We are a start-up that runs inspection and switching rounds in electrical substations. The halls were built for people, with door handles, rotary switches and push buttons at chest height, cable trenches and steps. We need a full-size bipedal humanoid robot that walks these rounds, looks for hot connections, works the switches, and lifts a withdrawable breaker unit with both arms. It must see all round, and also its own hands and the floor ahead. The halls are indoors, dry and dusty, and no cable may trail behind it.

The first robots go to pilot customers, so we will build about 20 a year and expect to change details between batches. Our technicians must be able to exchange a failed joint on site. During trials the robot hangs from a hoist.

We already buy the five-finger hands. Each weighs 0.7 kg and has a wrist socket of 46 mm bore, 14 mm deep, held by three radial M3 screws.

| Need | Target or limit |
|---|---|
| Standing height | 1.8 m |
| Mass with battery and hands | 95 kg |
| Short lift with both arms | 40 kg, 20 kg in each hand |
| Reach, shoulder to fingertip | at least 700 mm |
| Short peak moment at either knee | 380 N m |
| Walking speed, level floor | 1 m/s |
| Running time on one charge, at 48 V | 2 h |
| Drives without power | the arms keep their load from sinking |
| Stop button | one failed contact must not keep the drives live; the computers stay on |
| Production cost | at most EUR 90,000 each at 20 a year |

---

## What the rounds ask of the joints

Three cases size the robot. In a deep step one leg carries everything: 95 kg and 40 kg weigh 1.32 kN, and 0.287 m behind the knee that makes the 380 N m of the brief. In a lift each hand carries 196 N at arm's length. At 1 m/s a swinging knee must fold about 60 degrees in a quarter of a second, or 240 deg/s.

## Heavy drives high in the leg

A knee drive on the knee axis would be simplest. But it is 157 mm across, and there its mass counts 4.3 times as much about the hip as it does 185 mm below the hip, since (385/185)² = 4.3. I put it in mid-thigh and bring its torque down by a rod.

The ankle needs 203 N m when the robot as it comes out, 108 kg, and its load, 1.45 kN in all, bear 140 mm ahead of it. The 96 mm drive gives 125 N m, so a single pitch drive with a planetary gear would have to be the 157 mm size. Two 96 mm drives in the shin, each with a 55 mm crank and a rod to the heel, pitch the foot together with 250 N m and roll it against each other.

## Six drives for 29 joints

The cost aim rules out 29 individual joints. All share one build: a bought frameless motor, reducer, crossed roller bearing and, except in the smallest size, a spring-applied brake, in our own turned housings. Six sizes cover everything, and the largest serves seven joints.

Legs get planetary gears. The shoulder's strain wave gear at 160:1 turns only 109 deg/s, too slow for the knee, while 56:1 gives 354 deg/s. Arms get strain wave gears. In the same 113 mm case a planetary gear peaks at 119 N m, and the shoulder needs about 170.

## Leg and waist torques

- **Knee:** 162 N m rated, 380 peak. The reducer sets the peak, with nothing in reserve.
- **Hip pitch:** the same drive. With 40 kg held 0.45 m ahead and 61 kg of upper body 0.2 m ahead, each hip carries 148 N m.
- **Hip roll:** on one leg, (101 kg × 0.135 m + 24 kg × 0.27 m) × 9.81 = 197 N m with the load. That is over the rated 162 and under the 300 to which I limit it for the frames' sake.
- **Hip yaw and waist:** 43 and 104 N m rated. Upright, they carry no weight, only acceleration.

Most drives hang in a ring that stands out from its link and bends most at the screws nearest its root. These rings are therefore thick: 22 mm in the pelvis deck, 21 in the hip bracket, 19 in the hip roll bracket.

## A knee that pulls

Crank and shin lever are both 45 mm long and lean 35 degrees from the thigh at a straight knee. The rod's lever arm is then 25.8 mm at both ends of the 110 degree range and 45 mm in the middle. The worst pull is 380 / 0.0258 = 14.7 kN.

The rod lies in front, so it is in tension when the leg carries. Its 7075 eyes see 14.7 kN / (10 × 10.5 mm²) = 140 MPa on average; the peak at the bore, and fatigue there, have still to be worked out. The crank is steel, in one piece with its pin. Its journal runs in a plate across the thigh's window, so the rod pulls between two bearings.

## Arms with 20 kg in the hand

From the elbow to the palm is 446 mm: 88 N m from the load, about 100 with the forearm. A level arm has 687 mm: 135 N m, about 170 with its own weight. Shoulder and elbow give 87 N m rated and 229 peak, and their brakes hold 1.5 × 160 = 240. So this is a lift, not a load to carry at arm's length.

Arm yaw sees the same 100 N m with the forearm out sideways, against a 120 peak. Wrist pitch needs about 45 and forearm roll 40, against 52 rated. Wrist roll needs 3 against 7.8, and the neck less than that.

In the hand each finger takes 49 N. Its tip joint peaks at 1.2 N m, so a handle must lie within 24 mm of that joint.

## Bones and skin without tools

Castings or carbon tubes could save weight, but 20 robots a year would have to pay for their tools. The links are milled, mostly from 7075, with lightening pockets whose corners suit the cutters. Housings are turned, with bearing seat and pilot in line. Motor shafts and the hinge pins of knee and ankle are 42CrMo4, turned and ground.

The shells are PA12, printed from powder and painted, mostly 2.6 mm thick with their screw bosses built in. The chest is printed in halves to fit the printer. The sensor plate is cut and bent from 5052 sheet, the visor is printed in tinted resin, and the soles are cut from rubber sheet.

## Head

The lidar stands on top. The depth camera is tilted 15 degrees down, because the chin lets the head bow only 10. The thermal camera looks through a hole in the visor. The lidar stands on a turned aluminium ring, 22 mm high. Without the ring the ears would have to make up the height of 1.80 m, and ears 22 mm above the lidar would each hide about 15 degrees of its view. So they end 15 mm below its window.

## Power, looms and stop

A 48 V, 22 Ah pack feeds a power board with one fused outlet for each limb, the waist and the neck. One loom carries power and bus from drive to drive, in loops outside the joints. That looks rough, but a drive comes out without threading wires through its neighbours.

Two contactors lie in series, and each has its own contact of the stop button in its coil lead. The computers are fed ahead of them.

## Building and servicing

Each drive is built and tried on the bench. Then follow pelvis, hips, thighs, shins with feet, knee drives, torso, shells, head and arms. To exchange a drive, a technician takes off any shell in the way, then its cover and plugs, frees its output, and undoes one ring of screws. The battery slides out in front, once the belly and chest shells are off. Two M8 eyes on the shoulders, 140 kg each, are for the hoist. At rest each bears 108 / 2 = 54 kg. But their 20 mm collars overhang a 14 mm aluminium plate, and a caught fall jerks: they need wider seats, and the jerk must be calculated before the first trial.

## Check against the brief

- **Height:** met, 1.80 m to the lidar's lid.
- **Mass:** missed. The links add up to about 108 kg, 13 over. With 40 kg the knee then reaches 380 N m at 0.26 m instead of 0.287.
- **Lift:** to be tested. The arms have the peak torque for a short lift, with the handle deep in the fingers.
- **Reach:** met, 687 + 34 + 78 = 799 mm against 700.
- **Hand socket:** the spigot, 45.94 mm across and 14 long, fits the 46 mm bore. Where its three M3 threads must lie is to be measured on a hand.
- **Knee moment:** missed in motion; by how much is to be tested. The reducer gives just 380 N m, and in motion friction in the linkage's plain bushes takes part of it.
- **Walking speed:** to be tested; the knee's 354 deg/s allows it.
- **Running time:** to be tested. 1,056 Wh over 2 h is 528 W, and 25 released brakes alone take 125 W.
- **Holding without power:** missed. Arm yaw's brake holds 80 N m of the 100, and wrist roll has none; there only gear friction helps.
- **Stop:** to be tested. In the circuit either contact alone cuts the drives, and the computers stay on.
- **Seeing all round:** met by the lidar. Its window begins at 1.74 m, and the ears end at 1.72. The view of hands and floor is to be tested.
- **Exchanging a joint on site:** to be tested.
- **Hot connections, switches, steps:** to be tested in a hall. The pack is on board, so no cable trails.
- **Cost:** not costed. Shared drives and parts without moulds serve it, but the EUR 90,000 must be checked with quotes before release.

Dust and heat are still to be tested, and the fan slots need a filter, which isn't drawn yet. One more weak spot is the hip bracket. With the roll drive's full 300 N m against its usual direction, I estimate about 490 MPa at the ring's screw holes, near the yield of 7075. If the bracket breaks the robot falls, so in that direction the driver is set to 200 N m at most, which leaves 490 × 200 / 300 = 327 MPa. Whether balance asks for more is to be tested. With the power off no driver sets the limit: the closed brake and the gear's friction hold about 4 × 56 / 0.85 = 264 N m, which makes 490 × 264 / 300 = 431 MPa. Over very many steps 7075 bears only about 160 MPa, so the bracket's life must be worked out from the walking loads, and its ring thickened if that falls short.

None of this is in the model that follows yet, and its release waits for all four, as well as for the eyes' wider seats, the fan filter, the quotes and the strength sums named above:

1. Give arm yaw the ankle's 1 N m brake, which holds 1 × 160 = 160 N m but may lengthen the upper arm by 8 mm, and find a brake for wrist roll.
2. Hang the breaker from a hook at each wrist, so that no finger can drop it; its shape has to be worked out from the breaker's handles.
3. Find a knee reducer whose peak covers the friction too; it may be heavier.
4. Ask the buyer: is 108 kg acceptable, with shallower steps under load, or are lighter links worth their tools?

design.py (build123d, millimetres) builds the pieces and their assembly, and ends with product, the parts list, where each made piece names the folder of its shop programs. Its other words: bodies: what moves as one, the first standing still; joins: how the copies of a body hold; joints: a tree, each at 0 in the pose drawn; loops: pins that close a linkage; couples: gears, screws, belts and cables; cables: drawn only; order: each copy with the way it comes from, and how far; show: about six seconds of the product at work; yearly: how many are made in a year; spec: the ratings, loads, sizes and flows of such a product; drives: what moves each axis; tools: tool points with their payload; balances: it walks, flies, swims or balances; tolerances: datums, sizes and fits that matter, by piece. Part 1 of 5:

FILE: design.py
"""Substation humanoid: 1.8 m, 95 kg, 29 body axes and two five-finger hands."""

import math
from bisect import bisect
from collections import defaultdict, namedtuple
from functools import cache, partial
from itertools import accumulate

from build123d import *


# ---- Skeleton ----
HIP_X, HIP_Y, HIP_Z = 135, 5, 1015  # where the hip's roll and yaw axes cross
YAW_DROP = 23  # roll axis down to the yaw drive's output
HIP_DROP, HIP_LEAD, HIP_FACE = 107, 25, 34  # yaw output to the pitch axis: down, forward, and inward to its output
KNEE_DRIVE_DROP, THIGH, SHIN = 185, 385, 430
ANKLE_DRIVE_DROPS, ANKLE_DRIVE_LEAD, ANKLE_FACE = (142, 244), 18, 46  # below the knee, ahead of it, and out to their outputs
WAIST_Z = 1168
SHOULDER_X, SHOULDER_Z = 290, 1488
SHOULDER_REACH, SHOULDER_FACE = 77, 49  # pitch output to the roll axis; roll output ahead of the arm's axis
UPPER_ARM_DROP, FOREARM_DROP, HAND_DROP = 163, 163, 145  # a cross axis down to the output of the next drive
ELBOW_REACH, ELBOW_FACE = 78, 48  # an axial output down to the cross axis; the cross output beside the arm's axis
WRIST_REACH, WRIST_FACE = 68, 43
NECK_Z, NECK_REACH, NECK_FACE = 1576, 52, 42
RIGHT, LEFT = -1, 1
SIDES = {RIGHT: "right", LEFT: "left"}

LEG_POSE = {"roll": 2.5, "pitch": 7, "knee": 12}
ARM_POSES = {
    RIGHT: {"shoulder pitch": 0, "shoulder roll": 4, "arm yaw": 25, "elbow": 14, "forearm roll": 0, "wrist pitch": 20, "wrist roll": 50},
    LEFT: {"shoulder pitch": 69, "shoulder roll": 23, "arm yaw": 8, "elbow": 71, "forearm roll": -20, "wrist pitch": -38, "wrist roll": 10},
}
RANGES = {
    "waist": (-90, 90), "neck yaw": (-60, 60), "neck pitch": (-40, 10),
    "hip roll": (-35, 90), "hip yaw": (-35, 35), "hip pitch": (-45, 90), "knee": (0, 110), "ankle pitch": (-55, 30), "ankle roll": (-25, 25),
    "shoulder pitch": (-60, 180), "shoulder roll": (-10, 130), "arm yaw": (-120, 120), "elbow": (-10, 112),
    "forearm roll": (-90, 90), "wrist pitch": (-60, 60), "wrist roll": (-90, 90),
}

# ---- Screws and fits ----
PITCH = {2.5: 0.45, 3: 0.5, 4: 0.7, 5: 0.8, 6: 1, 8: 1.25}
CLEARANCE = {2.5: 2.9, 3: 3.4, 4: 4.5, 5: 5.5, 6: 6.6, 8: 9}
HEAD = {2.5: 4.5, 3: 5.5, 4: 7, 5: 8.5, 6: 10, 8: 13}  # ISO 4762
SOCKET = {2.5: 2, 3: 2.5, 4: 3, 5: 4, 6: 5, 8: 6}
COUNTERBORE = {2.5: 5.2, 3: 6.2, 4: 7.5, 5: 9.2, 6: 11, 8: 14}
SCREW_LENGTHS = (5, 6, 8, 10, 12, 14, 16, 18, 20, 22, 25, 30, 35, 40, 45, 50, 55, 60, 65, 70)
NOT_STOCKED = ((3, 6), (3, 18), (5, 8))  # the next length serves, and the bench has fewer kinds to mix up
SLIP, PRESS, RUNNING, BOND, PILOT_PLAY = 0.02, 0.02, 0.03, 0.05, 0.06  # on the diameter; a running pin is f7
LEAD_IN = 0.4

UP, DOWN = (Align.CENTER, Align.CENTER, Align.MIN), (Align.CENTER, Align.CENTER, Align.MAX)
X, Y, Z = Vector(1, 0, 0), Vector(0, 1, 0), Vector(0, 0, 1)
FLIP = Rot(180, 0, 0)


def frame(at, z_dir, x_dir=None):
    """A place by its origin, its z and, where it matters, its x."""
    return Plane(origin=at, z_dir=z_dir, x_dir=x_dir).location


def at(place, point=(0, 0, 0)):
    return [round(v, 3) for v in (place * Pos(*point)).position]


def way_of(place, way=Z):
    return [round(v, 5) for v in (place * Pos(way)).position - place.position]


def polar(r, angle):
    return r * math.cos(math.radians(angle)), r * math.sin(math.radians(angle))


def circle_of(diameter, angles, z=0):
    return [Pos(*polar(diameter / 2, a), z) for a in angles]


def turned_over(places):
    return [p * FLIP for p in places]


def spaced(count, start=0):
    return [start + 360 * k / count for k in range(count)]


def screw_length(d, grip, bite=1.5):
    """The shortest stock screw that goes bite x d into the thread."""
    return next(n for n in SCREW_LENGTHS if n >= grip + bite * d - 0.3 and (d, n) not in NOT_STOCKED)


def drilled(d, deep):
    """A hole down from each current location."""
    Cylinder(d / 2, deep, align=DOWN, mode=Mode.SUBTRACT)


def lead_in(d):
    Cone(d / 2 - 0.1, d / 2 + LEAD_IN, LEAD_IN + 0.1, align=DOWN, mode=Mode.SUBTRACT)


def bored(d, deep):
    """A seat down from each current location, with its lead-in."""
    drilled(d, deep)
    lead_in(d)


def tapped(d, deep):
    """A blind thread down from each current location, with the tap drill's hole under it."""
    drilled(d, deep)
    drilled(d - PITCH[d], deep + 2 * PITCH[d])


def counterbored(d, deep, sunk):
    drilled(CLEARANCE[d], deep)
    drilled(COUNTERBORE[d], sunk)


def chamfered(corners):
    """The points of an outline whose corners are (a, b), or (a, b, chamfer)."""
    points = []
    for before, corner, after in zip(corners[-1:] + corners[:-1], corners, corners[1:] + corners[:1]):
        if len(corner) == 2:
            points.append(corner)
            continue
        for other in (before, after):
            share = corner[2] / math.dist(other[:2], corner[:2])
            points.append(tuple(c + (o - c) * share for c, o in zip(corner[:2], other[:2])))
    return points


def half_section(corners):
    """The sketch of a turned piece from (diameter, depth) or (diameter, depth, chamfer); depth runs along -z."""
    with BuildSketch(Plane.XZ) as sketch:
        with BuildLine():
            Polyline(*chamfered([(d / 2, -depth, *rest) for d, depth, *rest in corners]), close=True)
        make_face()
    return sketch.sketch


def ring(bore, outside, front, back):
    return [(bore, front), (outside, front), (outside, back), (bore, back)]


def outline(corners, plane=Plane.XY):
    """A sketch from corners (a, b) or (a, b, radius)."""
    with BuildSketch(plane) as sketch:
        with BuildLine():
            Polyline(*[c[:2] for c in corners], close=True)
        make_face()
        for a, b, *radius in corners:
            if radius:
                fillet(sketch.vertices().sort_by_distance((a, b, 0))[0], radius[0])
    return sketch.sketch


def both_sides(corners):
    """An outline's half at a > 0, completed by its mirror image."""
    return corners + [(-a, *rest) for a, *rest in reversed(corners)]


def belt(discs, plane=Plane.XY):
    """A sketch of the discs (a, b, radius), each joined to the next by their tangents."""
    with BuildSketch(plane) as sketch:
        for (a0, b0, r0), (a1, b1, r1) in zip(discs, discs[1:]):
            along = math.degrees(math.atan2(b1 - b0, a1 - a0))
            off = math.degrees(math.acos((r0 - r1) / math.hypot(a1 - a0, b1 - b0)))
            p, q = ([Vector(a, b) + Vector(*polar(r, along + turn)) for turn in turns] for a, b, r, turns in ((a0, b0, r0, (off, 180, -off)), (a1, b1, r1, (-off, 0, off))))
            with BuildLine():
                ThreePointArc(*p)
                Line(p[2], q[0])
                ThreePointArc(*q)
                Line(q[2], p[0])
            make_face()
    return sketch.sketch


def mirrored(make):
    """The piece for the other side."""
    return mirror(make(), Plane.YZ)


# ---- Joint drives ----
# Six sizes of one build. Every piece of a drive is drawn about the drive's axis, with the output face on z = 0,
# A crossed roller bearing, the output flange in it, how far the part that clamps its inner ring reaches into it, and the screws that clamp its outer ring
Roller = namedtuple("Roller", "bore od width pitch roller grams hub seal pcd screw dowel spigot cap_screw cap_screws")
Ball = namedtuple("Ball", "name bore od inner")  # 5 wide; inner: over its inner ring
Motor = namedtuple("Motor", "name od stack length gap_d bore rim slots poles torque peak amps rpm grams ball seat reach brake case pcd screw ties stage")  # seat, reach: the shaft's end in the gear
Wave = namedtuple("Wave", "size ratio od width pcd screw screws length pitch boss bore boss_pcd boss_screw boss_screws top hub rated peak grams")
Planetary = namedtuple("Planetary", "fast slow od width pcd screw screws body teeth plate top rated peak grams")  # fast, slow: (ratio, face width) of its two stages
Brake = namedtuple("Brake", "od length torque grams")
Bus = namedtuple("Bus", "name sold_as amps peak deep wide high plug hole pins cable grams")  # two power poles and two for the bus; pins: minus and plus, from the socket's mouth
# A driver: its sockets, the pitch of its half bridges, the gap pad's length under them, a motor lead (over all, hole, land),
# the socket that lies behind a fuse with that fuse's amperes, and the angle by which two sockets are splayed
Stage = namedtuple("Stage", "sockets pitch pad lead fuse splay", defaults=((None, 0), 0))

BUS = Bus("Bus", "XT30 2+2", 15, 30, 10, 14.5, 5.5, 11, 1.8, ((-7.5, -4.6), (-7.5, 0.4)), 5.5, 1.2)
LIMB = Bus("Limb", "XT60 with two signal poles", 30, 60, 13, 20, 8.2, 13, 2.8, ((-9.5, -6.2), (-9.5, 1)), 6.5, 3.2)
TRUNK = Bus("Trunk", "XT120 with signal poles", 60, 120, 14, 25, 11.5, 16, 3.8, ((-9.5, -7.8), (-9.5, 1.6)), 10, 6)
STAGE_50 = Stage({"in": BUS, "out": BUS}, 9.2, 0, (1.4, 1.3, 2.2), splay=26)  # the splay brings their pins outside the code disc
STAGE_70 = Stage({"in": LIMB, "out": LIMB}, 12.9, 9, (1.9, 1.6, 3.2))
STAGE_70_FUSED = STAGE_70._replace(sockets={"in": LIMB, "out": BUS}, fuse=("out", 6.3))  # where a chain goes on in a thin lead, whose plug fits no unfused outlet
STAGE_85 = STAGE_70._replace(pad=12)
STAGE_129 = Stage({"in": TRUNK, "out": TRUNK, "branch": LIMB}, 24, 22, (3.4, 3, 5.6), ("branch", 30))
ROLLER_30 = Roller(30, 55, 10, 41.5, 3.8, (70, 50), 38, 46, 23, 3, 3, 1.5, 2.5, 8)
ROLLER_40 = Roller(40, 65, 10, 52, 3.8, (93, 67), 48, 56, 32, 5, 4, 3.5, 3, 8)
ROLLER_50 = Roller(50, 80, 13, 64.3, 4.9, (157, 113), 60, 70, 41, 5, 5, 4, 3, 12)
ROLLER_70 = Roller(70, 100, 13, 84.2, 4.9, (200, 150), 80, 90, 58, 6, 6, 4, 4, 12)
MOTOR_50 = Motor("50", 50, 8, 16, 35, 26, 1.6, 18, 20, 0.25, 0.7, 3.4, 5000, (40, 43, 33), Ball("688", 8, 16, 10.6), 6, 8, None, 72, 64, 3, 4, STAGE_50)
MOTOR_70 = Motor("70", 70, 10, 20, 51, 40, 2, 18, 20, 0.75, 2.1, 7.2, 3500, (89, 103, 72), Ball("6800", 10, 19, 12.9), 9, 8, Brake(34, 12, 0.5, (52, 8)), 96, 86, 4, 4, STAGE_70)
MOTOR_70_LONG = MOTOR_70._replace(name="70x18", stack=18, length=28, torque=1.25, peak=3.5, amps=10, rpm=3000, grams=(161, 110, 113), seat=6, reach=7, brake=Brake(34, 20, 1, (90, 9)))
MOTOR_70_FUSED = MOTOR_70._replace(name="70 fused", stage=STAGE_70_FUSED)  # only its board and its cover differ
MOTOR_85 = Motor("85", 85, 13, 24, 63, 51, 2.2, 18, 20, 1.4, 3.9, 11, 2900, (164, 168, 120), Ball("6801", 12, 21, 14.9), 8, 7.5, Brake(45, 16, 1.5, (120, 15)), 113, 101, 5, 4, STAGE_85)
MOTOR_129 = Motor("129", 129, 13, 25, 100, 86, 3, 24, 28, 3.4, 12.5, 29, 3300, (330, 290, 215), Ball("6802", 15, 24, 17.9), 9, 9, Brake(72, 17, 4, (290, 35)), 157, 145, 5, 6, STAGE_129)
WAVE_14 = Wave(14, 100, 50, 6, 44, 3, 6, 28.5, 35.56, 23, 11, 17, 4, 6, 4, 14.6, 7.8, 28, (45, 18, 27))
WAVE_20 = Wave(20, 160, 70, 7.5, 62, 3, 16, 33.5, 50.8, 32, 16, 24, 5, 8, 4.7, 20.9, 52, 120, (130, 56, 84))  # high-torque type
WAVE_25 = Wave(25, 160, 85, 10, 75, 4, 16, 37, 63.5, 40, 20, 30, 6, 8, 5.2, 25.1, 87, 229, (210, 84, 126))  # high-torque type
PLANETARY_70 = Planetary((6, 5), (7, 11), 70, 4, 63, 3, 16, 56, 51, 3.5, 3, 45, 125, (110, 195, 4))
PLANETARY_85 = Planetary((6, 4.5), (6, 8), 85, 4, 77, 4, 8, 69, 63, 3.5, 4, 43, 119, (140, 255, 6))
PLANETARY_120 = Planetary((8, 6), (7, 13), 120, 4, 112, 4, 16, 103, 94, 4.5, 4, 162, 380, (365, 745, 8))

PROUD, RECESS = 2.5, 1.5  # the hub stands out of the cap, and sinks into the link that it carries
SEAL_W, SEAL_STOP, BALL_W, WAVE_HIGH, AIR_GAP = 4, 1, 5, 1, 0.6
NIP, DISC_NIP, CAP_PILOT, WEB = 0.2, 0.1, 1.5, 2  # gaps that make the screws bear on the bearing's rings, which come up to 0.1 under width
CLAMP_T, WASHER_T, SHIELD_T, SKIRT_T, CAN_T, REAR_T, MIDDLE_CARRIER_T = 2.5, 2, 3, 1.5, 2, 2.5, 3
COVER_SCREW, BRAKE_SCREW, STANDOFF, COVER_GRIP = 2.5, 2.5, 5, 2
COVER_ANGLES, BRAKE_ANGLES = (70, 180, 290), (65, 185, 305)
LEAD_ANGLE, BRAKE_LEAD_ANGLE = 125, 245  # where the motor's and the brake's leads rise to the board
CAP_DOWEL, CAP_DOWEL_ANGLES, POST_DOWEL, POST_DOWEL_ANGLES = 4, spaced(4, 15), 6, (80, -80)  # the knee's cap to its housing, and to the thigh
KNEE_CAP_PLAY = 0.2  # round the housing's pilot, so that the dowels alone locate it
ROD_D, ROD_START, ROD_VENT, ROD_CHAMFER, SHAFT_BORE, FLAT = 3, 2, 2, 0.4, 3.5, 0.5  # the encoder rod stands on the floor of its seat, ROD_START under the output face
ROD_BUSH_D, ROD_BUSH_L, ROD_BUSH_SEAT = 4.5, 5, 6  # pressed flush into the motor shaft's rear end
BEARING_FIT, SPACER_T, SPACER_WALL, GEAR_GAP, SUN_PLAY = 0.005, 1.5, 1.5, 0.5, 0.5  # k5; the spacer between gear and front bearing; gear to end shield; sun to middle carrier
KEY, KEY_L, KEY_START, KEY_SUNK, KEYWAY_RISE, HUB_PRESS = 4, 12, 6.5, 2.5, 1.8, 0.035  # DIN 6885 A; the hub stays tight up to 180 C
CODE_D, CODE_T, CODE_GAP = 30, 1.5, 1.3  # the rotor's code disc, and from its face to the board
MAGNET_CUP, MAGNET_T, MAGNET_SOCKET, MAGNET_GAP = 8, 2, 1.7, 0.8  # the output's magnet lies 2.5 beyond the steel shaft and 1.5 from its sensor's die: about 90 mT
BOARD_T, BOARD_GAP, BOARD_ROOM, COVER_T, HOOD_T, GAP_PAD_T, GAP_PAD_FITTED = 1.6, 6.5, 6.5, 1.8, 2, 1, 0.8
SOCKET_GAP, PIN_TAIL, PRINT_PLAY = 1.5, 2.5, 0.3  # a socket's pins stand PIN_TAIL out under the board


class MotorStack:
    """Depths and diameters of a drive's motor half, from the front face of its end shield."""

    def __init__(self, motor):
        self.motor, self.ball, sockets = motor, motor.ball, motor.stage.sockets
        self.can = motor.od + 6
        self.shield = motor.od + 4
        self.windings = SHIELD_T + 1
        self.stack = self.windings + (motor.length - motor.stack) / 2
        self.rotor = self.stack - 2
        self.web = BALL_W + 2  # where the rotor hub begins
        self.wall = self.windings + motor.length + 1
        self.rear = self.wall + REAR_T
        self.floor = self.wall + BALL_W + WAVE_HIGH + 1  # the rear bearing's boss and the shaft end here
        self.board = self.floor + BOARD_GAP
        self.top = self.board + BOARD_T
        self.end = self.top + BOARD_ROOM + COVER_T
        self.board_d, self.bevel = self.can - 5, 3 if motor.od < 100 else 6
        self.post_pcd = self.board_d - 1 - 2 * self.bevel
        rows = [(way * motor.stage.splay, [end]) for way, end in zip((1, -1), sockets)] if motor.stage.splay else [(0, list(sockets))]
        self.windows, self.sockets = {}, {}  # the width of each row of sockets, by its angle on the board; each socket with its row's angle and its y in the row
        for angle, ends in rows:
            edges = list(accumulate(sockets[end].wide + SOCKET_GAP for end in ends))
            self.windows[angle] = edges[-1] + SOCKET_GAP
            self.sockets |= {end: (sockets[end], angle, self.windows[angle] / 2 - edge + sockets[end].wide / 2) for end, edge in zip(ends, edges)}
        inside = self.can - 1 if motor.stage.splay else self.board_d  # splayed ones overhang the board, and still pass through a link's ring
        self.mouth = math.floor(math.sqrt(inside ** 2 - max(self.windows.values()) ** 2) / 2)  # of the sockets
        self.middle = self.ball.bore + 2.5  # the shaft between its bearings
        self.lead_d, self.lead_bore, self.lead_land = motor.stage.lead
        self.leads = [(motor.gap_d / 2 + 3, k * motor.stage.pitch) for k in (-1, 0, 1)]  # seen along LEAD_ANGLE, like the gap pad
        self.pad = motor.stage.pad, 3 * motor.stage.pitch - 2
        self.pad_x = self.leads[0][0] - self.lead_land / 2 - 1.2 - motor.stage.pad / 2
        self.brake_lead = motor.brake and polar(motor.brake.od / 2 + 1, BRAKE_LEAD_ANGLE)


class Drive:
    """One size of joint drive: its parts, and their depths from the output face."""

    def __init__(self, name, roller, gear, motor, output_step=45):
        self.name, self.roller, self.gear, self.motor, self.stack = name, roller, gear, motor, MotorStack(motor)
        self.wave = isinstance(gear, Wave)
        self.ratio = gear.ratio if self.wave else gear.fast[0] * gear.slow[0]
        self.radius, self.can, self.pilot = motor.case / 2, self.stack.can, roller.hub - 2
        self.bearing = PROUD + max(6, roller.cap_screw + 3)
        self.shoulder = self.bearing + roller.width
        self.spigot = self.shoulder - roller.spigot  # the face of the clamp disc or the carrier
        self.hub_end = self.spigot - (DISC_NIP if self.wave else NIP)
        self.gear_end = self.shoulder + (CLAMP_T + gear.length - gear.top if self.wave else gear.plate + gear.slow[1] + MIDDLE_CARRIER_T + gear.fast[1])
        self.seat = self.gear_end - gear.width
        self.shield = self.gear_end + gear.top + GEAR_GAP
        self.joint = self.shield + SHIELD_T / 2  # gear housing meets motor housing
        self.flange = self.joint - 1.5 * motor.screw - 1
        self.back = math.ceil(self.joint + motor.screw + 2)  # the face that a link's ring bears on
        self.tie_head = self.back - motor.screw - 0.3
        self.length = self.shield + self.stack.end
        self.tube, self.cap_pcd = roller.od + 4 * roller.cap_screw, roller.od + 2 * roller.cap_screw
        self.cap_head, self.cap_angles = PROUD + roller.cap_screw + 0.2, spaced(roller.cap_screws)
        self.tie_angles, self.mount_angles = spaced(motor.ties), spaced(motor.ties, 180 / motor.ties)
        self.output_thread = 1.5 * roller.screw + 3.5
        self.output_angles = [a for a in range(0, 360, output_step) if a % 180]  # its screws; the dowel stands at 0


WRIST = Drive("Wrist", ROLLER_30, WAVE_14, MOTOR_50)
ELBOW = Drive("Elbow", ROLLER_40, WAVE_20, MOTOR_70)  # above and below the elbow, and in the wrist; the elbow itself has the shoulder's size
SHOULDER = Drive("Shoulder", ROLLER_50, WAVE_25, MOTOR_85)
ANKLE = Drive("Ankle", ROLLER_40, PLANETARY_70, MOTOR_70_LONG)
YAW = Drive("Yaw", ROLLER_50, PLANETARY_85, MOTOR_85, 30)
HIP = Drive("Hip", ROLLER_70, PLANETARY_120, MOTOR_129, 30)
DRIVES = (WRIST, ELBOW, SHOULDER, ANKLE, YAW, HIP)
MOTORS = (MOTOR_50, MOTOR_70, MOTOR_70_LONG, MOTOR_85, MOTOR_129)


def hub_section(d, seat=ROD_D + BOND):
    """A cone of 20 degrees leads the seal's lip from the pilot up to its land. The encoder rod's seat ends in a floor, with a vent through which the rod is bonded."""
    r, tip, cone = d.roller, d.shoulder + CLAMP_T + 2, RECESS + 0.1
    floor = [(seat, ROD_START), (ROD_VENT, ROD_START)] * (seat > ROD_VENT)
    front = [*floor, (ROD_VENT, 0), (d.pilot, 0, LEAD_IN), (d.pilot, cone), (r.hub, cone + 2.75), (r.hub, d.bearing), (r.bore, d.bearing), (r.bore, d.hub_end, LEAD_IN)]
    if d.wave:  # a spigot centres the flexspline
        return front + [(d.gear.bore - SLIP, d.hub_end), (d.gear.bore - SLIP, tip, LEAD_IN), (seat, tip)]
    pocket = r.pcd - 2 * r.screw - 5
    return front + [(pocket, d.hub_end), (pocket, 10), (seat, 10)]


def make_hub(d):
    """The output flange."""
    r = d.roller
    with BuildPart() as hub:
        revolve(half_section(hub_section(d)), Axis.Z)
        with Locations(*circle_of(r.pcd, [0])):
            bored(r.dowel - PRESS, r.dowel + 3)
        if d.wave:
            with Locations(*circle_of(r.pcd, d.output_angles)):
                tapped(r.screw, d.output_thread)
            with Locations(*[p * FLIP for p in circle_of(d.gear.boss_pcd, boss_angles(d.gear), -d.hub_end)]):
                tapped(d.gear.boss_screw, boss_screw_length(d) - (boss_head(d) - d.hub_end) + 1.5 * PITCH[d.gear.boss_screw])
        else:  # the link's screws pass through into the carrier; one of its own holds the hub until then
            with Locations(*circle_of(r.pcd, d.output_angles)):
                drilled(CLEARANCE[r.screw], d.shoulder)
            with Locations(*circle_of(r.pcd, [180])):
                counterbored(r.screw, d.shoulder, r.screw + 0.5)
    return hub.part


def boss_angles(wave):
    return spaced(wave.boss_screws, 180 / wave.boss_screws)


def cap_section(d, stepped=True, play=SLIP):
    r, case, inner, stop = d.roller, d.motor.case, d.bearing + CAP_PILOT, d.bearing - SEAL_STOP
    rim = [(d.tube + 4, PROUD, 1), (d.tube + 4, inner - WEB), (case, inner - WEB, 1)] if stepped and case > d.tube + 20 else [(case, PROUD, 1.5)]
    return [(r.seal, PROUD, LEAD_IN), *rim, (case, d.flange - 0.4), (case - 2 * SKIRT_T, d.flange - 0.4), (case - 2 * SKIRT_T, inner),
            (d.tube + play, inner, LEAD_IN), (d.tube + play, d.bearing), (r.seal - 3, d.bearing), (r.seal - 3, stop), (r.seal, stop)]


def make_cap(d, stepped=True, play=SLIP):
    """Centred on the gear housing, it clamps the output bearing's outer ring and holds the seal; its skirt is the drive's band."""
    with BuildPart() as cap:
        revolve(half_section(cap_section(d, stepped, play)), Axis.Z)
        with Locations(*circle_of(d.cap_pcd, d.cap_angles, -PROUD)):
            counterbored(d.roller.cap_screw, d.bearing - PROUD, d.cap_head - PROUD)
    return cap.part


def make_knee_cap(d=HIP):
    """The knee drive hangs on it: dowels centre it and pass the torque from the housing to it, and from it to the thigh's posts."""
    with BuildPart() as cap:
        add(make_cap(d, stepped=False, play=KNEE_CAP_PLAY))
        with Locations(*circle_of(d.motor.pcd, d.mount_angles, -PROUD)):
            drilled(d.motor.screw, d.bearing + CAP_PILOT - PROUD)
        with Locations(*circle_of(d.motor.pcd, POST_DOWEL_ANGLES, -PROUD)):
            bored(POST_DOWEL + SLIP, d.bearing + CAP_PILOT - PROUD)
        with Locations(*turned_over(circle_of(d.cap_pcd, CAP_DOWEL_ANGLES, -d.bearing))):
            bored(CAP_DOWEL + SLIP, CAP_DOWEL + 0.5)
    return cap.part


def gear_room(d):
    """The gear housing's bore round the gear, its bore behind the bearing, and the depth where one meets the other."""
    room, relief = (math.ceil(d.gear.pitch + 1.5) if d.wave else d.gear.body + 0.5), math.ceil(d.roller.pitch + 5)
    return room, relief, d.seat - 2.5 * d.gear.screw - 1.5 if d.wave else d.shoulder + d.gear.plate - 0.5


def gear_housing_waist(d):
    """(diameter, from, to) of the groove that lightens it between the cap's threads and the gear's; None where there is no room."""
    room, relief, step = gear_room(d)
    start, end = (d.shoulder + 3.5 if d.wave else step + 1.5), d.seat - 2.5 * d.gear.screw - (0.5 if d.wave else 1.5)
    return (math.ceil(max(room, relief) + 5), start, end) if end - start > 4 else None


def ties_blind(d):
    """On the smallest size the flange's threads end inside the housing."""
    return d.tube > d.motor.pcd - d.motor.screw - 1


def gear_housing_section(d, waisted=True):
    r, g, m, front = d.roller, d.gear, d.motor, d.bearing + NIP
    (room, relief, step), waist = gear_room(d), waisted and gear_housing_waist(d)
    swell = m.case - 2 * SKIRT_T - 0.4 if ties_blind(d) else min(g.od + 5, m.pcd - CLEARANCE[m.screw] - 1)
    rise = d.flange - 5 if ties_blind(d) else d.seat - (2.5 * g.screw + 0.5 if g.pcd + 2 * g.screw > d.tube else 2.5)
    outside = [(d.tube, front, LEAD_IN), *([(d.tube, waist[1]), (waist[0], waist[1]), (waist[0], waist[2])] if waist else [])]
    outside += [(d.tube, waist[2])] if waist and (swell <= d.tube or rise > waist[2]) else []
    outside += [*[(d.tube, rise)] * (not waist or rise > waist[2]), (swell, rise), (swell, d.flange)] if swell > d.tube else [(d.tube, d.flange)]
    return [(r.od, front, LEAD_IN), *outside, (m.case, d.flange), (m.case, d.joint, LEAD_IN), (d.stack.shield + SLIP, d.joint, LEAD_IN), (d.stack.shield + SLIP, d.shield),
            (g.od + SLIP, d.shield, LEAD_IN), (g.od + SLIP, d.seat), (room, d.seat), (room, step), (relief, step), (relief, d.shoulder), (r.od, d.shoulder)]


def make_gear_housing(d):
    """Under the cap's skirt, three holes between each two screws lighten its flange."""
    r, g, m = d.roller, d.gear, d.motor
    with BuildPart() as housing:
        revolve(half_section(gear_housing_section(d)), Axis.Z)
        with Locations(*circle_of(d.cap_pcd, d.cap_angles, -d.bearing - NIP)):
            tapped(r.cap_screw, 2 * r.cap_screw + 1)
        if d is HIP:
            with Locations(*circle_of(d.cap_pcd, CAP_DOWEL_ANGLES, -d.bearing - NIP)):
                bored(CAP_DOWEL - PRESS, CAP_DOWEL + 1)
        with Locations(*turned_over(circle_of(g.pcd, spaced(g.screws), -d.seat))):
            tapped(g.screw, 2 * g.screw + 0.5)
        with Locations(*turned_over(circle_of(m.pcd, d.tie_angles + d.mount_angles, -d.joint))):
            if ties_blind(d):
                tapped(m.screw, d.joint - d.flange + 2)
            else:
                drilled(m.screw, d.joint - d.flange)
        if not ties_blind(d):
            with Locations(*circle_of(m.pcd, [a for k, a in enumerate(spaced(8 * m.ties)) if k % 4], -d.flange)):
                drilled(m.screw + 3.1, d.joint - d.flange)
    return housing.part


def clamp_section(d):
    r, bore, back = d.roller, d.gear.bore + 0.5, d.shoulder + CLAMP_T
    return [(bore, d.spigot), (r.bore - SLIP, d.spigot, LEAD_IN), (r.bore - SLIP, d.shoulder), (r.hub, d.shoulder), (r.hub, back, LEAD_IN), (bore, back)]


def washer_section(d):
    top = d.shoulder + CLAMP_T + boss_thickness(d.gear)
    return ring(d.gear.bore - 5, d.gear.boss + 3, top, top + WASHER_T)


def boss_thickness(wave):
    return round(0.084 * wave.pitch, 1)


def boss_head(d):
    """The depth at which the flexspline's screws bear."""
    return d.shoulder + CLAMP_T + boss_thickness(d.gear) + WASHER_T


def boss_screw_length(d):
    return screw_length(d.gear.boss_screw, boss_head(d) - d.hub_end, 1.2)


def make_clamp_disc(d, section=clamp_section):
    """Reaches into the bearing's inner ring and clamps it; the flexspline's screws draw it down onto the hub. With washer_section: the ring under these screws."""
    with BuildPart() as disc:
        revolve(half_section(section(d)), Axis.Z)
        with Locations(*circle_of(d.gear.boss_pcd, boss_angles(d.gear))):
            drilled(CLEARANCE[d.gear.boss_screw], d.seat)
    return disc.part


def shield_section(m):
    s, b = MotorStack(m), m.ball
    return [(b.od - 2, 0), (s.shield, 0, LEAD_IN), (s.shield, SHIELD_T, LEAD_IN), (b.od + 5, SHIELD_T), (b.od + 5, BALL_W + 1), (b.od + SLIP, BALL_W + 1, LEAD_IN), (b.od + SLIP, 1), (b.od - 2, 1)]


def make_end_shield(m):
    """Parts the grease from the motor and centres the two housings on each other. The front bearing is bonded into it, and locates the shaft."""
    with BuildPart() as shield:
        revolve(half_section(shield_section(m)), Axis.Z)
    return shield.part


def motor_housing_section(d):
    s, m, b, t = d.stack, d.motor, d.motor.ball, d.shield
    stop, step, can, lip = t + s.stack + m.stack, t + s.wall + CAN_T, s.can - PILOT_PLAY, t + s.wall + BALL_W + WAVE_HIGH
    return [(s.shield + SLIP, d.joint, LEAD_IN), (m.case, d.joint, LEAD_IN), (m.case, d.back, LEAD_IN), (can, d.back), (can, step, LEAD_IN),
            (s.board_d, step), (s.board_d, t + s.board), (b.od + 4, t + s.board), (b.od + 4, t + s.floor), (b.od - 2, t + s.floor),
            (b.od - 2, lip), (b.od + SLIP, lip), (b.od + SLIP, t + s.wall, LEAD_IN), (m.od - m.rim, t + s.wall), (m.od - m.rim, stop),
            (m.od + BOND, stop), (m.od + BOND, t + SHIELD_T, LEAD_IN), (s.shield + SLIP, t + SHIELD_T)]


def gap_pad_place(s):
    return Rot(0, 0, LEAD_ANGLE) * Pos(s.pad_x, 0)


def make_motor_housing(d):
    """Holds the stator and the brake; the rear bearing slides in its boss. The board stands on its three posts, and gives its heat to the block under the half bridges."""
    s, m = d.stack, d.motor
    rear, board = -d.shield - s.rear, -d.shield - s.board
    with BuildPart() as housing:
        revolve(half_section(motor_housing_section(d)), Axis.Z)
        with BuildSketch(Plane.XY.offset(rear)):
            Circle(s.can / 2)
            Circle(m.ball.od / 2 + 2, mode=Mode.SUBTRACT)
            with Locations(*circle_of(s.post_pcd, COVER_ANGLES)):
                Circle(3.2, mode=Mode.SUBTRACT)
        extrude(amount=board - rear, mode=Mode.SUBTRACT)
        if m.stage.pad:
            with BuildSketch(Plane.XY.offset(rear)):
                with Locations(gap_pad_place(s)):
                    RectangleRounded(*s.pad, 3)
            extrude(amount=board - rear + GAP_PAD_FITTED)
        with Locations(*turned_over(circle_of(s.post_pcd, COVER_ANGLES, board))):
            tapped(COVER_SCREW, 6)
        with Locations(*[Rot(0, 0, LEAD_ANGLE) * Pos(x, y, rear) * FLIP for x, y in s.leads]):
            drilled(round(s.lead_d + 0.8, 1), REAR_T)
        if m.brake:
            with Locations(*turned_over([*circle_of(m.brake.od - 6, BRAKE_ANGLES, rear), Pos(*s.brake_lead, rear)])):
                drilled(CLEARANCE[BRAKE_SCREW], REAR_T)
        with Locations(*turned_over(circle_of(m.pcd, d.tie_angles, -d.back))):
            counterbored(m.screw, d.back - d.joint, d.back - d.tie_head)
        with Locations(*circle_of(m.pcd, d.mount_angles, -d.joint)):
            drilled(CLEARANCE[m.screw], d.back - d.joint)
    return housing.part


GEAR_PLAY, STEP_GAP, TIP_GAP = 0.03, 0.3, 0.5  # for the gear's retaining compound; from the gear to the shaft's step; from the shaft's tip to the end of the gear's bore


def bearing_seats(m):
    """(from, to) of the shaft's two ground seats."""
    s = MotorStack(m)
    return (STEP_GAP - GEAR_GAP, BALL_W + 1), (s.wall, s.floor)


def shaft_section(m, stock=0.0, bush=ROD_BUSH_D):
    """The front bearing's inner ring lies between the collar and the gear's spacer, and takes the thrust both ways. stock: what is left on the seats for grinding."""
    s, tip, seat, ((step, collar), _) = MotorStack(m), -GEAR_GAP - m.reach, m.ball.bore + BEARING_FIT + stock, bearing_seats(m)
    bore = [(bush, s.floor - ROD_BUSH_SEAT), (SHAFT_BORE, s.floor - ROD_BUSH_SEAT)] * (bush > SHAFT_BORE)
    return [(SHAFT_BORE, tip), (m.seat - GEAR_PLAY, tip, 0.3), (m.seat - GEAR_PLAY, step), (seat, step, 0.2 + stock / 2), (seat, collar), (s.middle + 2, collar, 0.8), (s.middle + 2, s.web),
            (s.middle + HUB_PRESS, s.web), (s.middle + HUB_PRESS, s.wall, 0.2), (seat, s.wall), (seat, s.floor, 0.3 + stock / 2), (bush, s.floor), *bore]


def key_place(m):
    """The floor of the shaft's keyway, toward +x."""
    return frame((MotorStack(m).middle / 2 - KEY_SUNK, 0, -KEY_START - KEY_L / 2), X, Z)


def make_motor_shaft(m, stock=0.0):
    """A flat drives the gear; one key takes the rotor's torque and the brake's."""
    with BuildPart() as shaft:
        revolve(half_section(shaft_section(m, stock)), Axis.Z)
        with Locations((m.seat / 2 - FLAT, 0, GEAR_GAP - STEP_GAP)):
            Box(5, m.seat, m.reach + STEP_GAP, align=(Align.MIN, Align.CENTER, Align.MIN), mode=Mode.SUBTRACT)
        with BuildSketch(Plane(key_place(m))):
            SlotOverall(KEY_L, KEY)
        extrude(amount=2 * KEY, mode=Mode.SUBTRACT)
    return shaft.part


def keyway(m, deep):
    """Cuts a hub's keyway, from z = 0 down."""
    Box(MotorStack(m).middle / 2 + KEYWAY_RISE, KEY, deep, align=(Align.MIN, Align.CENTER, Align.MAX), mode=Mode.SUBTRACT)


ROTOR_WEB = 5.5


def rotor_hub_section(m):
    s = MotorStack(m)
    end, seat, web = s.rotor + m.stack + 4, m.bore - 0.03, s.web + ROTOR_WEB
    return [(s.middle, s.web, 0.3), (seat, s.web, LEAD_IN), (seat, end), (m.bore + 3, end), (m.bore + 3, end + 1.2), (m.bore - 4, end + 1.2), (m.bore - 4, web), (s.middle, web)]


def rotor_windows(m):
    """(pitch circle, diameter) of the six holes that lighten a large web."""
    inner, outer = MotorStack(m).middle + 12, m.bore - 8
    return m.bore > 60 and ((inner + outer) / 2, math.floor((outer - inner) / 2.5))


def make_rotor_hub(m):
    """A cup that carries the magnet ring; the brake nests inside it."""
    with BuildPart() as hub:
        revolve(half_section(rotor_hub_section(m)), Axis.Z)
        keyway(m, MotorStack(m).web + ROTOR_WEB)
        if rotor_windows(m):
            pcd, d = rotor_windows(m)
            with Locations(*circle_of(pcd, spaced(6, 30))):
                drilled(d, MotorStack(m).web + ROTOR_WEB)
    return hub.part


def rod_length(d):
    """From under the output face to the magnet beyond the shaft's end."""
    return round(d.shield + d.stack.floor + MAGNET_GAP + MAGNET_SOCKET - ROD_START, 1)


def make_encoder_rod(d):
    """Brings the output's angle through the hollow shaft to the board. The bush in the shaft's end centres it, and it is bonded into the hub as it then lies."""
    with BuildPart() as rod:
        Cylinder(ROD_D / 2, rod_length(d), align=UP)
        chamfer(rod.edges().filter_by(GeomType.CIRCLE), ROD_CHAMFER)
    return rod.part


def make_drive_cover(m):
    """z = 0 is the board's top; it is screwed to the board's three standoffs. Its hood reaches behind the plugs: it keeps them in, and takes the pull of their cables."""
    s, largest = MotorStack(m), m.stage.sockets["in"]
    rim, end, inside, outward = s.wall + CAN_T + PRINT_PLAY - s.top, s.end - s.top, s.can - 4.4, (Align.MIN, Align.CENTER, Align.MAX)
    start, behind, roof = s.mouth - largest.deep - 0.5, s.mouth + largest.plug + PRINT_PLAY, max(BOARD_ROOM, largest.high + PRINT_PLAY)
    with BuildPart() as cover:
        revolve(half_section([(0, rim), (s.can - 0.4, rim), (s.can - 0.4, end, s.bevel), (0, end)]), Axis.Z)
        with BuildSketch():
            for angle, window in s.windows.items():
                with Locations(Rot(0, 0, -angle) * Pos(start - HOOD_T, 0)):
                    RectangleRounded(behind - start + 2 * HOOD_T, window + 2 * HOOD_T, 2, align=(Align.MIN, Align.CENTER))
        extrude(amount=-roof - COVER_T)
        revolve(half_section([(0, rim), (inside, rim), (inside, BOARD_ROOM, s.bevel - 1), (0, BOARD_ROOM)]), Axis.Z, mode=Mode.SUBTRACT)
        with Locations(*circle_of(s.post_pcd, COVER_ANGLES, -STANDOFF)):
            Cylinder(4, end - STANDOFF - 1, align=DOWN)
        with Locations(*turned_over(circle_of(s.post_pcd, COVER_ANGLES, -end))):
            counterbored(COVER_SCREW, end - STANDOFF, end - STANDOFF - COVER_GRIP)
        for angle, window in s.windows.items():
            with Locations(Rot(0, 0, -angle) * Pos(start, 0, -rim)):  # open to the rim: the cover goes on over the plugs
                Box(behind - start, window, roof - rim, align=outward, mode=Mode.SUBTRACT)
        for bus, angle, y in s.sockets.values():
            with Locations(Rot(0, 0, -angle) * Pos(s.mouth, -y, 0)):
                Box(2 * largest.plug, bus.cable + 1, min(roof, (bus.high + bus.cable + 1) / 2), align=outward, mode=Mode.SUBTRACT)
            if bus.plug < largest.plug:  # a shorter plug has a stop of its own on each side of its cable
                with Locations(*[(s.mouth + bus.plug + PRINT_PLAY, way * (bus.cable + 4) / 2 - y, 0) for way in (1, -1)]):
                    Box(largest.plug - bus.plug + 1, 3, roof + 1, align=outward)
    return cover.part


def make_driver_board(m):
    """Its parts face the cover; the two angle sensors sit on its underside."""
    s = MotorStack(m)
    with BuildPart() as board:
        Cylinder(s.board_d / 2, BOARD_T, align=UP)
        with Locations(*circle_of(s.post_pcd, COVER_ANGLES, BOARD_T)):
            drilled(2.7, BOARD_T)
        for bus, angle, y in s.sockets.values():
            with Locations(*[Rot(0, 0, angle) * Pos(s.mouth + a, y + b, BOARD_T) for a, b in bus.pins]):
                drilled(bus.hole, BOARD_T)
        with Locations(*[Rot(0, 0, -LEAD_ANGLE) * Pos(x, y, BOARD_T) for x, y in s.leads]):
            drilled(s.lead_bore, BOARD_T)
    return board.part


# ---- Bought parts of the drives ----
def make_turned(section):
    """A plain round part: a bearing's ring, a seal, a magnet, a bush, a pin."""
    with BuildPart() as part:
        revolve(half_section(section), Axis.Z)
    return part.part


def roller_rings(r):
    """Sections of the outer and the inner ring; the rollers are a ridge on the inner one"""
    p, h, c = r.pitch, round(r.roller * 0.7, 1), r.width / 2
    return ([(p + 0.5, 0), (r.od, 0, 0.5), (r.od, r.width, 0.5), (p + 0.5, r.width), (p + 0.5, c + h), (p + 0.5 + 2 * h, c), (p + 0.5, c - h)],
            [(r.bore, 0, 0.5), (p - 0.5, 0), (p - 0.5, c - h), (p, c - h), (p + 2 * h, c), (p, c + h), (p - 0.5, c + h), (p - 0.5, r.width), (r.bore, r.width, 0.5)])


def ball_rings(b):
    """Sections of the outer and the inner ring; the balls are a ridge on the outer one, in the inner one's raceway"""
    land, race, c, h = b.inner + 0.5, b.inner - 1, -BALL_W / 2, 1
    return ([(land, 0), (b.od, 0, 0.3), (b.od, -BALL_W, 0.3), (land, -BALL_W), (land, c - h), (race + 0.1, c - h, 0.4), (race + 0.1, c + h, 0.4), (land, c + h)],
            [(b.bore, 0, 0.2), (b.inner, 0), (b.inner, c + h + 0.05), (race, c + h + 0.05, 0.4), (race, c - h - 0.05, 0.4), (b.inner, c - h - 0.05), (b.inner, -BALL_W), (b.bore, -BALL_W, 0.2)])


def wave_washer_size(b):
    """Outside, inside and thickness."""
    return b.od - 0.4, round(0.82 * (b.od - 0.4), 1), 0.2 if b.od < 18 else 0.25


def make_wave_washer(b):
    """As fitted; its three waves are 1.9 high when it is free."""
    outside, inside, thick = wave_washer_size(b)
    rise = (WAVE_HIGH - thick) / 2
    edges = [Edge.make_spline([(*polar(d / 2, a), rise + polar(rise, 3 * a)[0]) for a in spaced(36)], periodic=True) for d in (inside, outside)]
    with BuildPart() as washer:
        extrude(Face.make_surface_from_curves(*edges), amount=thick, dir=Z)
    return washer.part


def make_key():
    with BuildPart() as key:
        with BuildSketch():
            SlotOverall(KEY_L, KEY)
        extrude(amount=KEY)
    return key.part


def make_standoff():
    with BuildPart() as standoff:
        with BuildSketch():
            RegularPolygon(2.5, 6, major_radius=False)
        extrude(amount=STANDOFF)
        Cylinder(COVER_SCREW / 2, 6, align=DOWN)
        with Locations((0, 0, STANDOFF)):
            drilled(COVER_SCREW, 3.5)
    return standoff.part


def code_disc_section(b):
    """Its aluminium hub lies against the rear bearing's inner ring, at z = 0; the output's magnet turns inside it."""
    seat, wide = WAVE_HIGH + 1, max(b.bore + BOND, MAGNET_CUP + 1)
    face = seat + BOARD_GAP - CODE_GAP
    bore = [(wide, face), (wide, seat), (b.bore + BOND, seat)] if wide > b.bore + BOND else [(wide, face)]
    return [(b.bore + BOND, 0), (b.inner, 0), (b.inner, face - CODE_T), (CODE_D, face - CODE_T), (CODE_D, face), *bore]


ROD_BUSH = [(ROD_D + RUNNING, 0, 0.2), (ROD_BUSH_D + PRESS, 0), (ROD_BUSH_D + PRESS, ROD_BUSH_L, 0.3), (ROD_D + RUNNING, ROD_BUSH_L)]
OUTPUT_MAGNET = [(0, 0), (ROD_D + BOND, 0), (ROD_D + BOND, -MAGNET_SOCKET), (MAGNET_CUP, -MAGNET_SOCKET), (MAGNET_CUP, MAGNET_T), (0, MAGNET_T)]


def seal_section(r):
    """As fitted: its rim and its lip are sold with their own oversize"""
    return [(r.hub + 2, 0), (r.seal, 0), (r.seal, SEAL_W), (r.seal - 2, SEAL_W), (r.seal - 2, 1.2), (r.hub + 4, 1.2), (r.hub + 2, SEAL_W), (r.hub, SEAL_W - 1)]


def flatted_bore(d, deep):
    """A bore with one flat, for the motor shaft."""
    with BuildSketch(Plane.XY.offset(-deep)) as bore:
        Circle(d / 2)
        with Locations((d / 2 - FLAT + 0.02, 0)):
            Rectangle(d, d, align=(Align.MIN, Align.CENTER), mode=Mode.SUBTRACT)
    return bore.sketch


def make_gear_ring(d):
    """The circular spline, or the ring gear of both planetary stages; the teeth are smooth faces"""
    g = d.gear
    flange = [(g.od, d.seat, 0.3), (g.od, d.gear_end, 0.3)]
    if d.wave:
        section = [(g.pitch + 0.1, d.seat), *flange, (g.pitch + 0.1, d.gear_end)]
    else:
        section = [(g.teeth, d.shoulder + g.plate), (g.body, d.shoulder + g.plate, 0.3), (g.body, d.seat), *flange, (g.teeth, d.gear_end)]
    with BuildPart() as gear:
        revolve(half_section(section), Axis.Z)
        with Locations(*circle_of(g.pcd, spaced(g.screws), -d.seat)):
            drilled(g.screw + 0.5, g.width)
    return gear.part


def make_flexspline(d):
    g, face = d.gear, d.shoulder + CLAMP_T
    out, inner, boss = g.pitch - 0.4, g.pitch - 2.2, face + boss_thickness(g)
    with BuildPart() as cup:
        revolve(half_section([(g.bore, face), (g.boss, face), (g.boss, face + 0.5), (out - 0.6, face + 0.5, 2), (out - 0.6, d.seat - 1), (out, d.seat), (out, d.gear_end),
                              (inner, d.gear_end), (inner, face + 1.1, 1.7), (g.boss, face + 1.1), (g.boss, boss), (g.bore, boss)]), Axis.Z)
        with Locations(*circle_of(g.boss_pcd, boss_angles(g), -face)):
            drilled(CLEARANCE[g.boss_screw], boss - face)
    return cup.part


def stage_sizes(g, stage):
    """The pitch diameters of a planetary stage's sun and planets."""
    sun = g.teeth / (stage[0] - 1)
    return sun, (g.teeth - sun) / 2


def make_gear_input(d):
    """The wave generator with its thin bearing, or the fast stage's sun."""
    g, end = d.gear, d.gear_end + d.gear.top
    if d.wave:
        out, front = g.pitch - 2.5, d.seat + 0.3
        section = [(SHAFT_BORE, front), (out, front), (out, d.gear_end), (out - 3, d.gear_end), (out - 3, d.gear_end - 2), (out - 9, d.gear_end - 2), (out - 9, d.gear_end),
                   (g.hub, d.gear_end), (g.hub, end), (SHAFT_BORE, end)]
    else:
        sun, hub, front = stage_sizes(g, g.fast)[0], d.motor.ball.bore + 2 * SPACER_WALL, d.gear_end - g.fast[1] + SUN_PLAY
        section = [(SHAFT_BORE, front), (sun, front, 0.3), (sun, d.gear_end + 0.3), (hub, d.gear_end + 0.3), (hub, end), (SHAFT_BORE, end)]
    with BuildPart() as gear:
        revolve(half_section(section), Axis.Z)
        extrude(flatted_bore(d.motor.seat, end), d.motor.reach + TIP_GAP, mode=Mode.SUBTRACT)
    return gear.part


def carrier_thread(d):
    return d.roller.spigot + d.gear.plate


def make_carrier(d):
    """The output carrier, centred in the bearing's inner ring; the slow stage; the middle carrier; the fast stage. They are sold assembled, and drawn as one body"""
    g, r = d.gear, d.roller
    plate, middle, fast = accumulate((d.shoulder + g.plate, g.slow[1], MIDDLE_CARRIER_T))
    hollow, slow_sun = r.pcd - 2 * r.screw - 5, stage_sizes(g, g.slow)[0]
    with BuildPart() as carrier:
        revolve(half_section([(hollow, d.spigot), (r.bore - SLIP, d.spigot, LEAD_IN), (r.bore - SLIP, d.shoulder), (r.hub, d.shoulder), (r.hub, plate), (SHAFT_BORE, plate), (SHAFT_BORE, d.shoulder), (hollow, d.shoulder)]), Axis.Z)
        with Locations(*circle_of(r.pcd, (*d.output_angles, 180), -d.spigot)):
            drilled(r.screw, carrier_thread(d))
        for stage, front in ((g.slow, plate), (g.fast, fast)):
            sun, planet = stage_sizes(g, stage)
            with Locations(*circle_of(sun + planet, spaced(3), -front)):
                Cylinder(planet / 2 - 0.2, stage[1], align=DOWN)
        revolve(half_section([(SHAFT_BORE, plate + 0.3), (slow_sun, plate + 0.3), (slow_sun, middle), (0.7 * g.teeth, middle), (0.7 * g.teeth, fast), (SHAFT_BORE, fast)]), Axis.Z)
    return carrier.part


def stator_slots(m, mode):
    """The slots, or the copper in them."""
    inner, outer = m.gap_d / 2 + 1.6, m.od / 2 - m.rim - 0.6
    with PolarLocations((inner + outer) / 2, m.slots):
        Box(outer - inner, round(math.pi * inner / m.slots, 1), m.stack, align=DOWN, mode=mode)


def make_stator_stack(m):
    with BuildPart() as stack:
        revolve(half_section(ring(m.gap_d, m.od, 0, m.stack)), Axis.Z)
        stator_slots(m, Mode.SUBTRACT)
        with PolarLocations(m.gap_d / 2, m.slots):
            Box(4, 1.2, m.stack, align=DOWN, mode=Mode.SUBTRACT)
    return stack.part


def make_stator_windings(m):
    """The two end windings, joined through the slots."""
    tall, outer, inner = (m.length - m.stack) / 2, m.od - 2 * m.rim, m.gap_d + 2.6
    with BuildPart() as windings:
        revolve(half_section([(inner, -tall, 1), (outer, -tall, 1), (outer, 0), (inner, 0)]), Axis.Z)
        stator_slots(m, Mode.ADD)
        revolve(half_section([(inner, m.stack), (outer, m.stack), (outer, m.stack + tall, 1), (inner, m.stack + tall, 1)]), Axis.Z)
    return windings.part


def make_rotor(m):
    with BuildPart() as rotor:
        revolve(half_section(ring(m.bore, m.gap_d - 2 * AIR_GAP, 0, m.stack + 4)), Axis.Z)
        with PolarLocations(m.gap_d / 2 - AIR_GAP, m.poles):
            Box(4, 0.5, m.stack + 4, align=DOWN, mode=Mode.SUBTRACT)  # between the magnets
    return rotor.part


def make_brake_body(m):
    """Coil body, armature and counter plate of a slim spring-applied brake; it seats on z = 0."""
    b, hub = m.brake, MotorStack(m).middle + 7
    with BuildPart() as brake:
        revolve(half_section([(hub, 0), (b.od, 0), (b.od, -b.length), (hub, -b.length), (hub, 1.5 - b.length), (b.od - 9, 1.5 - b.length), (b.od - 9, 4 - b.length), (hub, 4 - b.length)]), Axis.Z)
        with Locations(*[p * FLIP for p in circle_of(b.od - 6, BRAKE_ANGLES)]):
            drilled(BRAKE_SCREW, 6)
    return brake.part


def make_brake_disc(m):
    b, bore = m.brake, MotorStack(m).middle + 0.06
    with BuildPart() as disc:
        revolve(half_section([(bore, -b.length), (bore + 6, -b.length), (bore + 6, 1.6 - b.length), (b.od - 10, 1.6 - b.length), (b.od - 10, 3.9 - b.length),
                              (bore + 6, 3.9 - b.length), (bore + 6, 6 - b.length), (bore, 6 - b.length)]), Axis.Z)
        with Locations((0, 0, b.length)):
            keyway(m, b.length)
    return disc.part

def make_screw(d, length):
    """ISO 4762."""
    with BuildPart() as screw:
        revolve(half_section([(0, -d), (HEAD[d], -d, d / 10), (HEAD[d], 0), (d, 0), (d, length, 0.12 * d), (0, length)]), Axis.Z)
        with BuildSketch(Plane.XY.offset(d)):
            RegularPolygon(SOCKET[d] / 2, 6, major_radius=False)
        extrude(amount=-0.55 * d, mode=Mode.SUBTRACT)
    return screw.part


# ---- Brackets from one drive to the next ----
# Each is drawn on the output face that carries it: z = 0 on that face, the dowel toward +x.
EDGE, BLEND = 2, 5  # chamfer and radius on the outer faces
HIP_HOLLOW = 40  # a hole inside the ring of screws on a hip-size output, which lightens the piece
POCKET_FLOOR, POCKET_SWEEP = 4, 200  # what a lightening pocket leaves; the angle that one runs round an output
# ring: the thickness of the ring that holds the next drive overhung; it bends most at the screws nearest its root
Neck = namedtuple("Neck", "on holds reach face lead ring")
Side = namedtuple("Side", "on holds drop face plate ring waist")
SHOULDER_BRACKET = Neck(SHOULDER, SHOULDER, SHOULDER_REACH, SHOULDER_FACE, 0, 14)
ELBOW_BRACKET = Neck(ELBOW, SHOULDER, ELBOW_REACH, ELBOW_FACE, 0, 12)
WRIST_BRACKET = Neck(ELBOW, ELBOW, WRIST_REACH, WRIST_FACE, 0, 10)
NECK_BRACKET = Neck(WRIST, WRIST, NECK_REACH, NECK_FACE, 0, 9)
HIP_BRACKETS = {side: Neck(YAW, HIP, HIP_DROP, HIP_FACE, side * HIP_LEAD, 21) for side in SIDES}
UPPER_ARM = Side(SHOULDER, ELBOW, UPPER_ARM_DROP, -SHOULDER_FACE, 11, 17, 74)
FOREARM = Side(SHOULDER, ELBOW, FOREARM_DROP, -ELBOW_FACE, 10, 11, 64)
HAND_BRACKET = Side(ELBOW, WRIST, HAND_DROP, -WRIST_FACE, 10, 9, 50)
ROLL_BRACKET = Side(HIP, YAW, YAW_DROP, 78, 14, 19, 113)


def output_seat(d, thick, sunk=0):
    """Cuts what meets a drive's output, at each current location: the recess for the hub, the dowel's hole and the screws' holes."""
    r = d.roller
    bored(d.pilot + PILOT_PLAY, RECESS)
    with Locations(*circle_of(r.pcd, [0])):
        drilled(r.dowel + SLIP, r.dowel + 1)
    with Locations(*[p * FLIP for p in circle_of(r.pcd, d.output_angles, -thick)]):
        drilled(CLEARANCE[r.screw], thick)
        if sunk:
            drilled(COUNTERBORE[r.screw], sunk)


def drive_seat(d, thick):
    """Cuts the ring that a drive's flange bears on, at each current location: the bore and the screws' holes."""
    bored(d.can, thick)
    with Locations(*circle_of(d.motor.pcd, d.mount_angles)):
        drilled(CLEARANCE[d.motor.screw], thick)


def seat_on(d, place, thick, sunk=0):
    """The same for a piece that lies on an output at that place, and reaches thick above its face."""
    with Locations(place * Pos(0, 0, -RECESS) * FLIP):
        output_seat(d, thick + RECESS, sunk)


def pocket_round_output(inner, outer, middle, plane=Plane.XY):
    """The sketch of a curved pocket between two radii, about the angle that lies away from the load; it faces the drive."""
    with BuildSketch(plane) as pocket:
        with BuildLine():
            arc = CenterArc((0, 0), (inner + outer) / 2, middle - POCKET_SWEEP / 2, POCKET_SWEEP)
        SlotArc(arc, outer - inner)
    return pocket.sketch


def foot_height(b):
    return math.floor(b.reach - b.holds.radius - b.on.roller.screw - 2)


def make_neck_bracket(b):
    """A foot on an output, and a ring that holds the next drive across it."""
    half, foot, inner = b.on.roller.hub / 2 + 4, foot_height(b), b.holds.back - b.face
    outer, big = inner + b.ring, b.holds.radius
    with BuildPart() as bracket:
        with BuildSketch(Plane.XY.offset(-RECESS)):
            Circle(half)
            Rectangle(outer, 2 * half, align=(Align.MIN, Align.CENTER))
        extrude(amount=foot + RECESS)
        with BuildSketch(Plane.YZ.offset(inner)) as plate:
            with BuildLine():
                feet = [Vector(-half, foot), Vector(half, foot)]
                tangents = [tangent_point(p, Vector(b.lead, b.reach), big, way) for p, way in zip(feet, (-1, 1))]
                Polyline(tangents[0], feet[0], (-half, -RECESS), (half, -RECESS), feet[1], tangents[1])
                ThreePointArc(tangents[1], (b.lead, b.reach + big), tangents[0])
            make_face()
            for p in feet:
                fillet(plate.vertices().sort_by_distance(p)[0], 11)
        extrude(amount=b.ring)
        chamfer([e for e in bracket.faces().sort_by(Axis.X)[-1].edges() if e.center().Z > 0], EDGE)
        seat_on(b.on, Pos(), foot)
        with Locations(frame((inner, b.lead, b.reach), -X, Y)):
            drive_seat(b.holds, b.ring)
    return bracket.part


def tangent_point(point, centre, radius, way):
    """Where a line from the point touches the circle."""
    toward = point - centre
    return centre + Vector(*polar(radius, math.degrees(math.atan2(toward.Y, toward.X) + way * math.acos(radius / toward.length))))


def side_sunk(b):
    return b.on.roller.screw + 0.3


def make_side_bracket(b):
    """A cheek on an output, which sweeps down to a ring that holds the next drive along the limb."""
    seat, half, disc = b.drop - b.holds.back, b.holds.radius, b.on.radius - 2
    back, rim, root, step = seat - b.ring, b.face + half + 2, b.face + b.holds.can / 2 + 1.5, b.on.radius + 1
    with BuildPart() as bracket:
        with BuildSketch(Plane.XZ):
            with BuildLine():
                crown = Polyline((seat, rim), (seat, root), (step, root), (step, -RECESS), (-step, -RECESS), (-step, b.plate), (b.on.roller.hub / 2, b.plate))
                TangentArc(crown @ 1, (seat, rim), tangent=X)
            make_face()
        extrude(amount=step, both=True)
        with BuildSketch():
            with BuildLine():
                knees = [Vector(back, way * b.waist / 2) for way in (-1, 1)]
                tangents = [tangent_point(p, Vector(0, 0), disc, way) for p, way in zip(knees, (-1, 1))]
                ends = [p + (p - t) * b.ring / (p - t).X for p, t in zip(knees, tangents)]
                Polyline(tangents[0], *ends, tangents[1])
                ThreePointArc(tangents[1], (-disc, 0), tangents[0])
            make_face()
        extrude(amount=2 * b.plate, both=True, mode=Mode.INTERSECT)
        outside = [e for f in bracket.faces() if f.normal_at().Z > 0.5 for e in f.edges()]
        fillet([e for e in outside if outside.count(e) == 1 and e.center().X < seat - 0.1], BLEND)
        with BuildSketch(Plane.YZ.offset(back)):
            with BuildLine():
                feet = [Vector(p.Y, root) for p in knees]
                tangents = [tangent_point(p, Vector(0, b.face), half, way) for p, way in zip(feet, (1, -1))]
                Polyline(tangents[0], *feet, tangents[1])
                ThreePointArc(tangents[1], (0, b.face - half), tangents[0])
            make_face()
        extrude(amount=b.ring)
        with Locations((0, 0, b.plate)):
            drilled(10.2, b.plate)
        extrude(pocket_round_output(b.on.roller.hub / 2 + 3, disc - BLEND, 180, Plane.XY.offset(b.plate - POCKET_FLOOR)), b.plate, dir=-Z, mode=Mode.SUBTRACT)
        seat_on(b.on, Pos(), b.plate, side_sunk(b))
        with Locations(frame((seat, 0, b.face), X, Y)):
            drive_seat(b.holds, b.ring)
    return bracket.part


def make_roll_bracket(b=ROLL_BRACKET):
    """Reaches forward from the hip roll drive, and holds the yaw drive upright."""
    back, half = b.drop - b.holds.back - b.ring, b.waist / 2
    with BuildPart() as bracket:
        with BuildSketch(Plane.XY.offset(-RECESS)):
            Circle(half)
            Rectangle(half, b.waist, align=(Align.MAX, Align.CENTER))
            with Locations((back, 0)):
                Rectangle(half, 2 * b.waist, align=(Align.MAX, Align.CENTER), mode=Mode.SUBTRACT)
        extrude(amount=b.plate + RECESS)
        with BuildSketch(Plane.YZ.offset(back)):
            with Locations((0, b.face)):
                Circle(half)
                Rectangle(b.waist, b.face, align=(Align.CENTER, Align.MAX))
        extrude(amount=b.ring)
        seat_on(b.on, Pos(), b.plate)
        with Locations((0, 0, b.plate)):
            drilled(HIP_HOLLOW, b.plate)
        extrude(pocket_round_output(b.on.roller.hub / 2 + 2, half - 3.5, 0, Plane.XY.offset(b.plate - POCKET_FLOOR)), b.plate, dir=-Z, mode=Mode.SUBTRACT)
        with Locations(frame((back + b.ring, 0, b.face), X, Y)):
            drive_seat(b.holds, b.ring)
    return bracket.part
